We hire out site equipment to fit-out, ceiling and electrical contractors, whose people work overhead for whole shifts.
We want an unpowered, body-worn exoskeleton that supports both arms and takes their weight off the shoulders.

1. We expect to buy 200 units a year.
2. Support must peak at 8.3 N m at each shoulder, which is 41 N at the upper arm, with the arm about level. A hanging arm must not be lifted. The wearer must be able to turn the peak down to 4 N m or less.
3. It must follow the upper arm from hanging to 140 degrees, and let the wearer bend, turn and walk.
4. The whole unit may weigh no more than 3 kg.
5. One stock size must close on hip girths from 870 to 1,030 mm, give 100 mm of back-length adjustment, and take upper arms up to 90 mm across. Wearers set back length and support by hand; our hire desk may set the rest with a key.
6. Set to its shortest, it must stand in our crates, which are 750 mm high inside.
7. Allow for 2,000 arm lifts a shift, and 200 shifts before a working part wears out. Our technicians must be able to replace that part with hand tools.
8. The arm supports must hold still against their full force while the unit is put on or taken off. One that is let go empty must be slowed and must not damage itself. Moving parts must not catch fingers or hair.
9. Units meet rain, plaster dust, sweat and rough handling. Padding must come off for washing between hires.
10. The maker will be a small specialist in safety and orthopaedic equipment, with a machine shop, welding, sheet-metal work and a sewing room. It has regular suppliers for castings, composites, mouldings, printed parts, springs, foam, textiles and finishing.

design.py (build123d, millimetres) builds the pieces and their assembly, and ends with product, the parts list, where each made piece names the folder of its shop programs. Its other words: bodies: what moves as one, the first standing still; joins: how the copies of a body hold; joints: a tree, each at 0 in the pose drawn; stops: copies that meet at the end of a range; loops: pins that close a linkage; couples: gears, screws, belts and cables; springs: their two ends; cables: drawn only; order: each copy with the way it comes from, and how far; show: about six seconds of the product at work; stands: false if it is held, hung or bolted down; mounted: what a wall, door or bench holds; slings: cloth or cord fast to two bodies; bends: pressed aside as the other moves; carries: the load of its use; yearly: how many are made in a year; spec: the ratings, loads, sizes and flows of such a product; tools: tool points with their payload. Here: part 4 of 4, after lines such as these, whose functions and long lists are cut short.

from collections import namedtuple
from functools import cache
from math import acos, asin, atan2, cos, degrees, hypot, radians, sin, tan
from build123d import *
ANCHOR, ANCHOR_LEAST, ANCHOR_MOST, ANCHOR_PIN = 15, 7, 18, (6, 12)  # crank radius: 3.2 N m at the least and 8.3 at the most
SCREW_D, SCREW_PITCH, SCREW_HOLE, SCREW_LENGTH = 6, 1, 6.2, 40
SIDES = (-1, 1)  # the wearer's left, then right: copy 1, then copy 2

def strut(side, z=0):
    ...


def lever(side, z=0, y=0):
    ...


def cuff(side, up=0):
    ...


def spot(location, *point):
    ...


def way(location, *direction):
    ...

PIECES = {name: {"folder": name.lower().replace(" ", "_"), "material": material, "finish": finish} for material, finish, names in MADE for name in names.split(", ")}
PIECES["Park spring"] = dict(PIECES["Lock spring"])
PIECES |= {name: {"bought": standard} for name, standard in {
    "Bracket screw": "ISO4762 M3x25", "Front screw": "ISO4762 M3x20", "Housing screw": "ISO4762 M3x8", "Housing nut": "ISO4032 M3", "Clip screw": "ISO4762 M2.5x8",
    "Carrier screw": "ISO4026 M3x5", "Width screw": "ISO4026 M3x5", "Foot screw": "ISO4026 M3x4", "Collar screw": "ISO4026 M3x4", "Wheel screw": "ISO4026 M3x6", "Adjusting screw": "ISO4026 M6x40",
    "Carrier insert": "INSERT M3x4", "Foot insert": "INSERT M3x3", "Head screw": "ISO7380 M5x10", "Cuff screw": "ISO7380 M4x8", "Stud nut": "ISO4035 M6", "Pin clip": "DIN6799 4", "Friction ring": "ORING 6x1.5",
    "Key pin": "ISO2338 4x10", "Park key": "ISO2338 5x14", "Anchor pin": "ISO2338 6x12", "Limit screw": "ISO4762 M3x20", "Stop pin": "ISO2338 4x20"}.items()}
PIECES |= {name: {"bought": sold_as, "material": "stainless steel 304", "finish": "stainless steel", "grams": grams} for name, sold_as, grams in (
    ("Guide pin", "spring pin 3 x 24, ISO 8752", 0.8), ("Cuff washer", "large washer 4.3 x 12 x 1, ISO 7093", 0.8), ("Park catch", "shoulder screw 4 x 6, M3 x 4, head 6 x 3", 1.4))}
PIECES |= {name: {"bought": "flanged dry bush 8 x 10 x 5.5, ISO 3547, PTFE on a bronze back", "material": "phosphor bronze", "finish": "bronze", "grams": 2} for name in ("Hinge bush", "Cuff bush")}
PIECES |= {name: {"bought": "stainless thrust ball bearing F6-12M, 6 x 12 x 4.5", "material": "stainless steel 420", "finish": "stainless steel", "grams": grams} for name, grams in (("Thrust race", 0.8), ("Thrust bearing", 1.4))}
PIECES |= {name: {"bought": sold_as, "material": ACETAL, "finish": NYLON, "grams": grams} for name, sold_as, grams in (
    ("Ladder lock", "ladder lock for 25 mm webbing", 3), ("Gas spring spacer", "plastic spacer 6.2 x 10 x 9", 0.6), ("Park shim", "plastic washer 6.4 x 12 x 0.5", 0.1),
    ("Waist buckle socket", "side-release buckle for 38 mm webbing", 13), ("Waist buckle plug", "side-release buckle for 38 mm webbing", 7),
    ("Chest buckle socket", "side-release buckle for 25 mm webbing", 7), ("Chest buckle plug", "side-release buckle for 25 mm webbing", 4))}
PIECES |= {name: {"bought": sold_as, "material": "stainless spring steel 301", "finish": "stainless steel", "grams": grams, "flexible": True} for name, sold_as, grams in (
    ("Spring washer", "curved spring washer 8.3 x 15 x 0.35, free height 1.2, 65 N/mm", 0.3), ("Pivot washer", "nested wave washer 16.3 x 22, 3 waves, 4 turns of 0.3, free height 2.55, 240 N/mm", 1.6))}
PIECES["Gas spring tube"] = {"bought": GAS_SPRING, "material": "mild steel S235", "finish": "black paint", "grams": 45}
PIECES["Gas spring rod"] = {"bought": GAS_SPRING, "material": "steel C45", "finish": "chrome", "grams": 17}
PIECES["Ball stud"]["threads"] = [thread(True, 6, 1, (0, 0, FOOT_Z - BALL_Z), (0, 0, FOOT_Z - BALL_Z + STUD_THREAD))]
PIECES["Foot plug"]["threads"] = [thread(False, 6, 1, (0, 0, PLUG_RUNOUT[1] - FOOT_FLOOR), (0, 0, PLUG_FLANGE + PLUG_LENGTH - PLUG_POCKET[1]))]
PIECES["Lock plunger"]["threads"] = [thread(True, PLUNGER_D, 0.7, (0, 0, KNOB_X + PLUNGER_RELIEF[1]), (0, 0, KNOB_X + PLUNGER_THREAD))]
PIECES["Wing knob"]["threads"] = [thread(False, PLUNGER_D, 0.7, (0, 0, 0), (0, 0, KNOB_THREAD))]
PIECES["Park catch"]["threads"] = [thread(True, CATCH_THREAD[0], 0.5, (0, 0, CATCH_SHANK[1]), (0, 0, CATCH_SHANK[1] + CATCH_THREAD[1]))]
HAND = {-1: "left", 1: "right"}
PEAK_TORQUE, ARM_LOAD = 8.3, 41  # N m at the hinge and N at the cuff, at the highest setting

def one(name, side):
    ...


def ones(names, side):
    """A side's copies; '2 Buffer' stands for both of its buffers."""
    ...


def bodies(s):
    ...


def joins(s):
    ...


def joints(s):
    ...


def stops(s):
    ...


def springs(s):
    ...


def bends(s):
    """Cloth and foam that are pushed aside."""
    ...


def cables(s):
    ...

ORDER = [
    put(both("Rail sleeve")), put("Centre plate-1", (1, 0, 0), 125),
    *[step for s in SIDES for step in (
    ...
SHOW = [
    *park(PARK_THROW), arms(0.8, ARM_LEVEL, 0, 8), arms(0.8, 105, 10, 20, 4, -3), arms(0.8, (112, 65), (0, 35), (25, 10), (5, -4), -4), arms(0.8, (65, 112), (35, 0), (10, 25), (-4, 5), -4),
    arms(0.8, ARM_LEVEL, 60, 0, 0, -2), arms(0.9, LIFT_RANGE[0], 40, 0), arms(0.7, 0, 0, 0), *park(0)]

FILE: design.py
product = {
    "name": "Passive shoulder exoskeleton",
    "yearly": 200,
    "stands": False,
    "mounted": ["Belt-1"],  # on the wearer's hips
    "pieces": PIECES,
    "bodies": {"belt": ["Belt-1"], **bodies(-1), **bodies(1)},
    "joins": [["Lumbar pad-1", "Belt-1", "glue"], ["Back pad-1", "Back panel-1", "glue"],  # hook-and-loop tape
              ["Lumbar panel-1", "Belt-1", "sew"], ["Centre plate-1", "Lumbar panel-1", "sew"],
              ["Centre plate-1", "Rail sleeve-1", "glue"], ["Centre plate-1", "Rail sleeve-2", "glue"], *joins(-1), *joins(1)],
    "joints": joints(-1) + joints(1),
    "stops": stops(-1) + stops(1),
    "loops": [{"between": [f"{HAND[s]} gas rod", f"{HAND[s]} anchor"], "at": spot(lever(s, ANCHOR)), "axis": way(strut(s), 1, 0, 0)} for s in SIDES],
    "couples": [{"follows": f"{HAND[s]} assistance", "drive": f"{HAND[s]} thumb wheel", "ratio": -SCREW_PITCH / 360, "between": ones("Anchor block, Adjusting screw", s)} for s in SIDES],
    "springs": [spring for s in SIDES for spring in springs(s)],
    # The belt is sewn to the hip plates, and gathers between them and the lumbar panel as the frame is narrowed.
    "slings": [sling for s in SIDES for sling in ([one("Cross strap", s), "belt", f"{HAND[s]} strut"], ["Belt-1", "belt", f"{HAND[s]} rails"])],
    "bends": bends(-1) + bends(1),
    # There is no supply, drive or sensor. On each side: the two legs of the elastic loop that holds the cuff on the arm while its strap is done up.
    "cables": cables(-1) + cables(1),
    "tools": [{"on": one("Cuff pad", s), "at": spot(cuff(s)), "payload_kg": ARM_LOAD / 10} for s in SIDES],
    "order": ORDER,
    "show": SHOW,
    "carries": [{"on": [one("Cuff pad", s)], "newtons": ARM_LOAD} for s in SIDES],
    "spec": {
        "grams": 2150,
        "size": [None, None, 670],
        "loads": [{"joint": f"{HAND[s]} lift", "newton_metres": PEAK_TORQUE} for s in SIDES]},
}
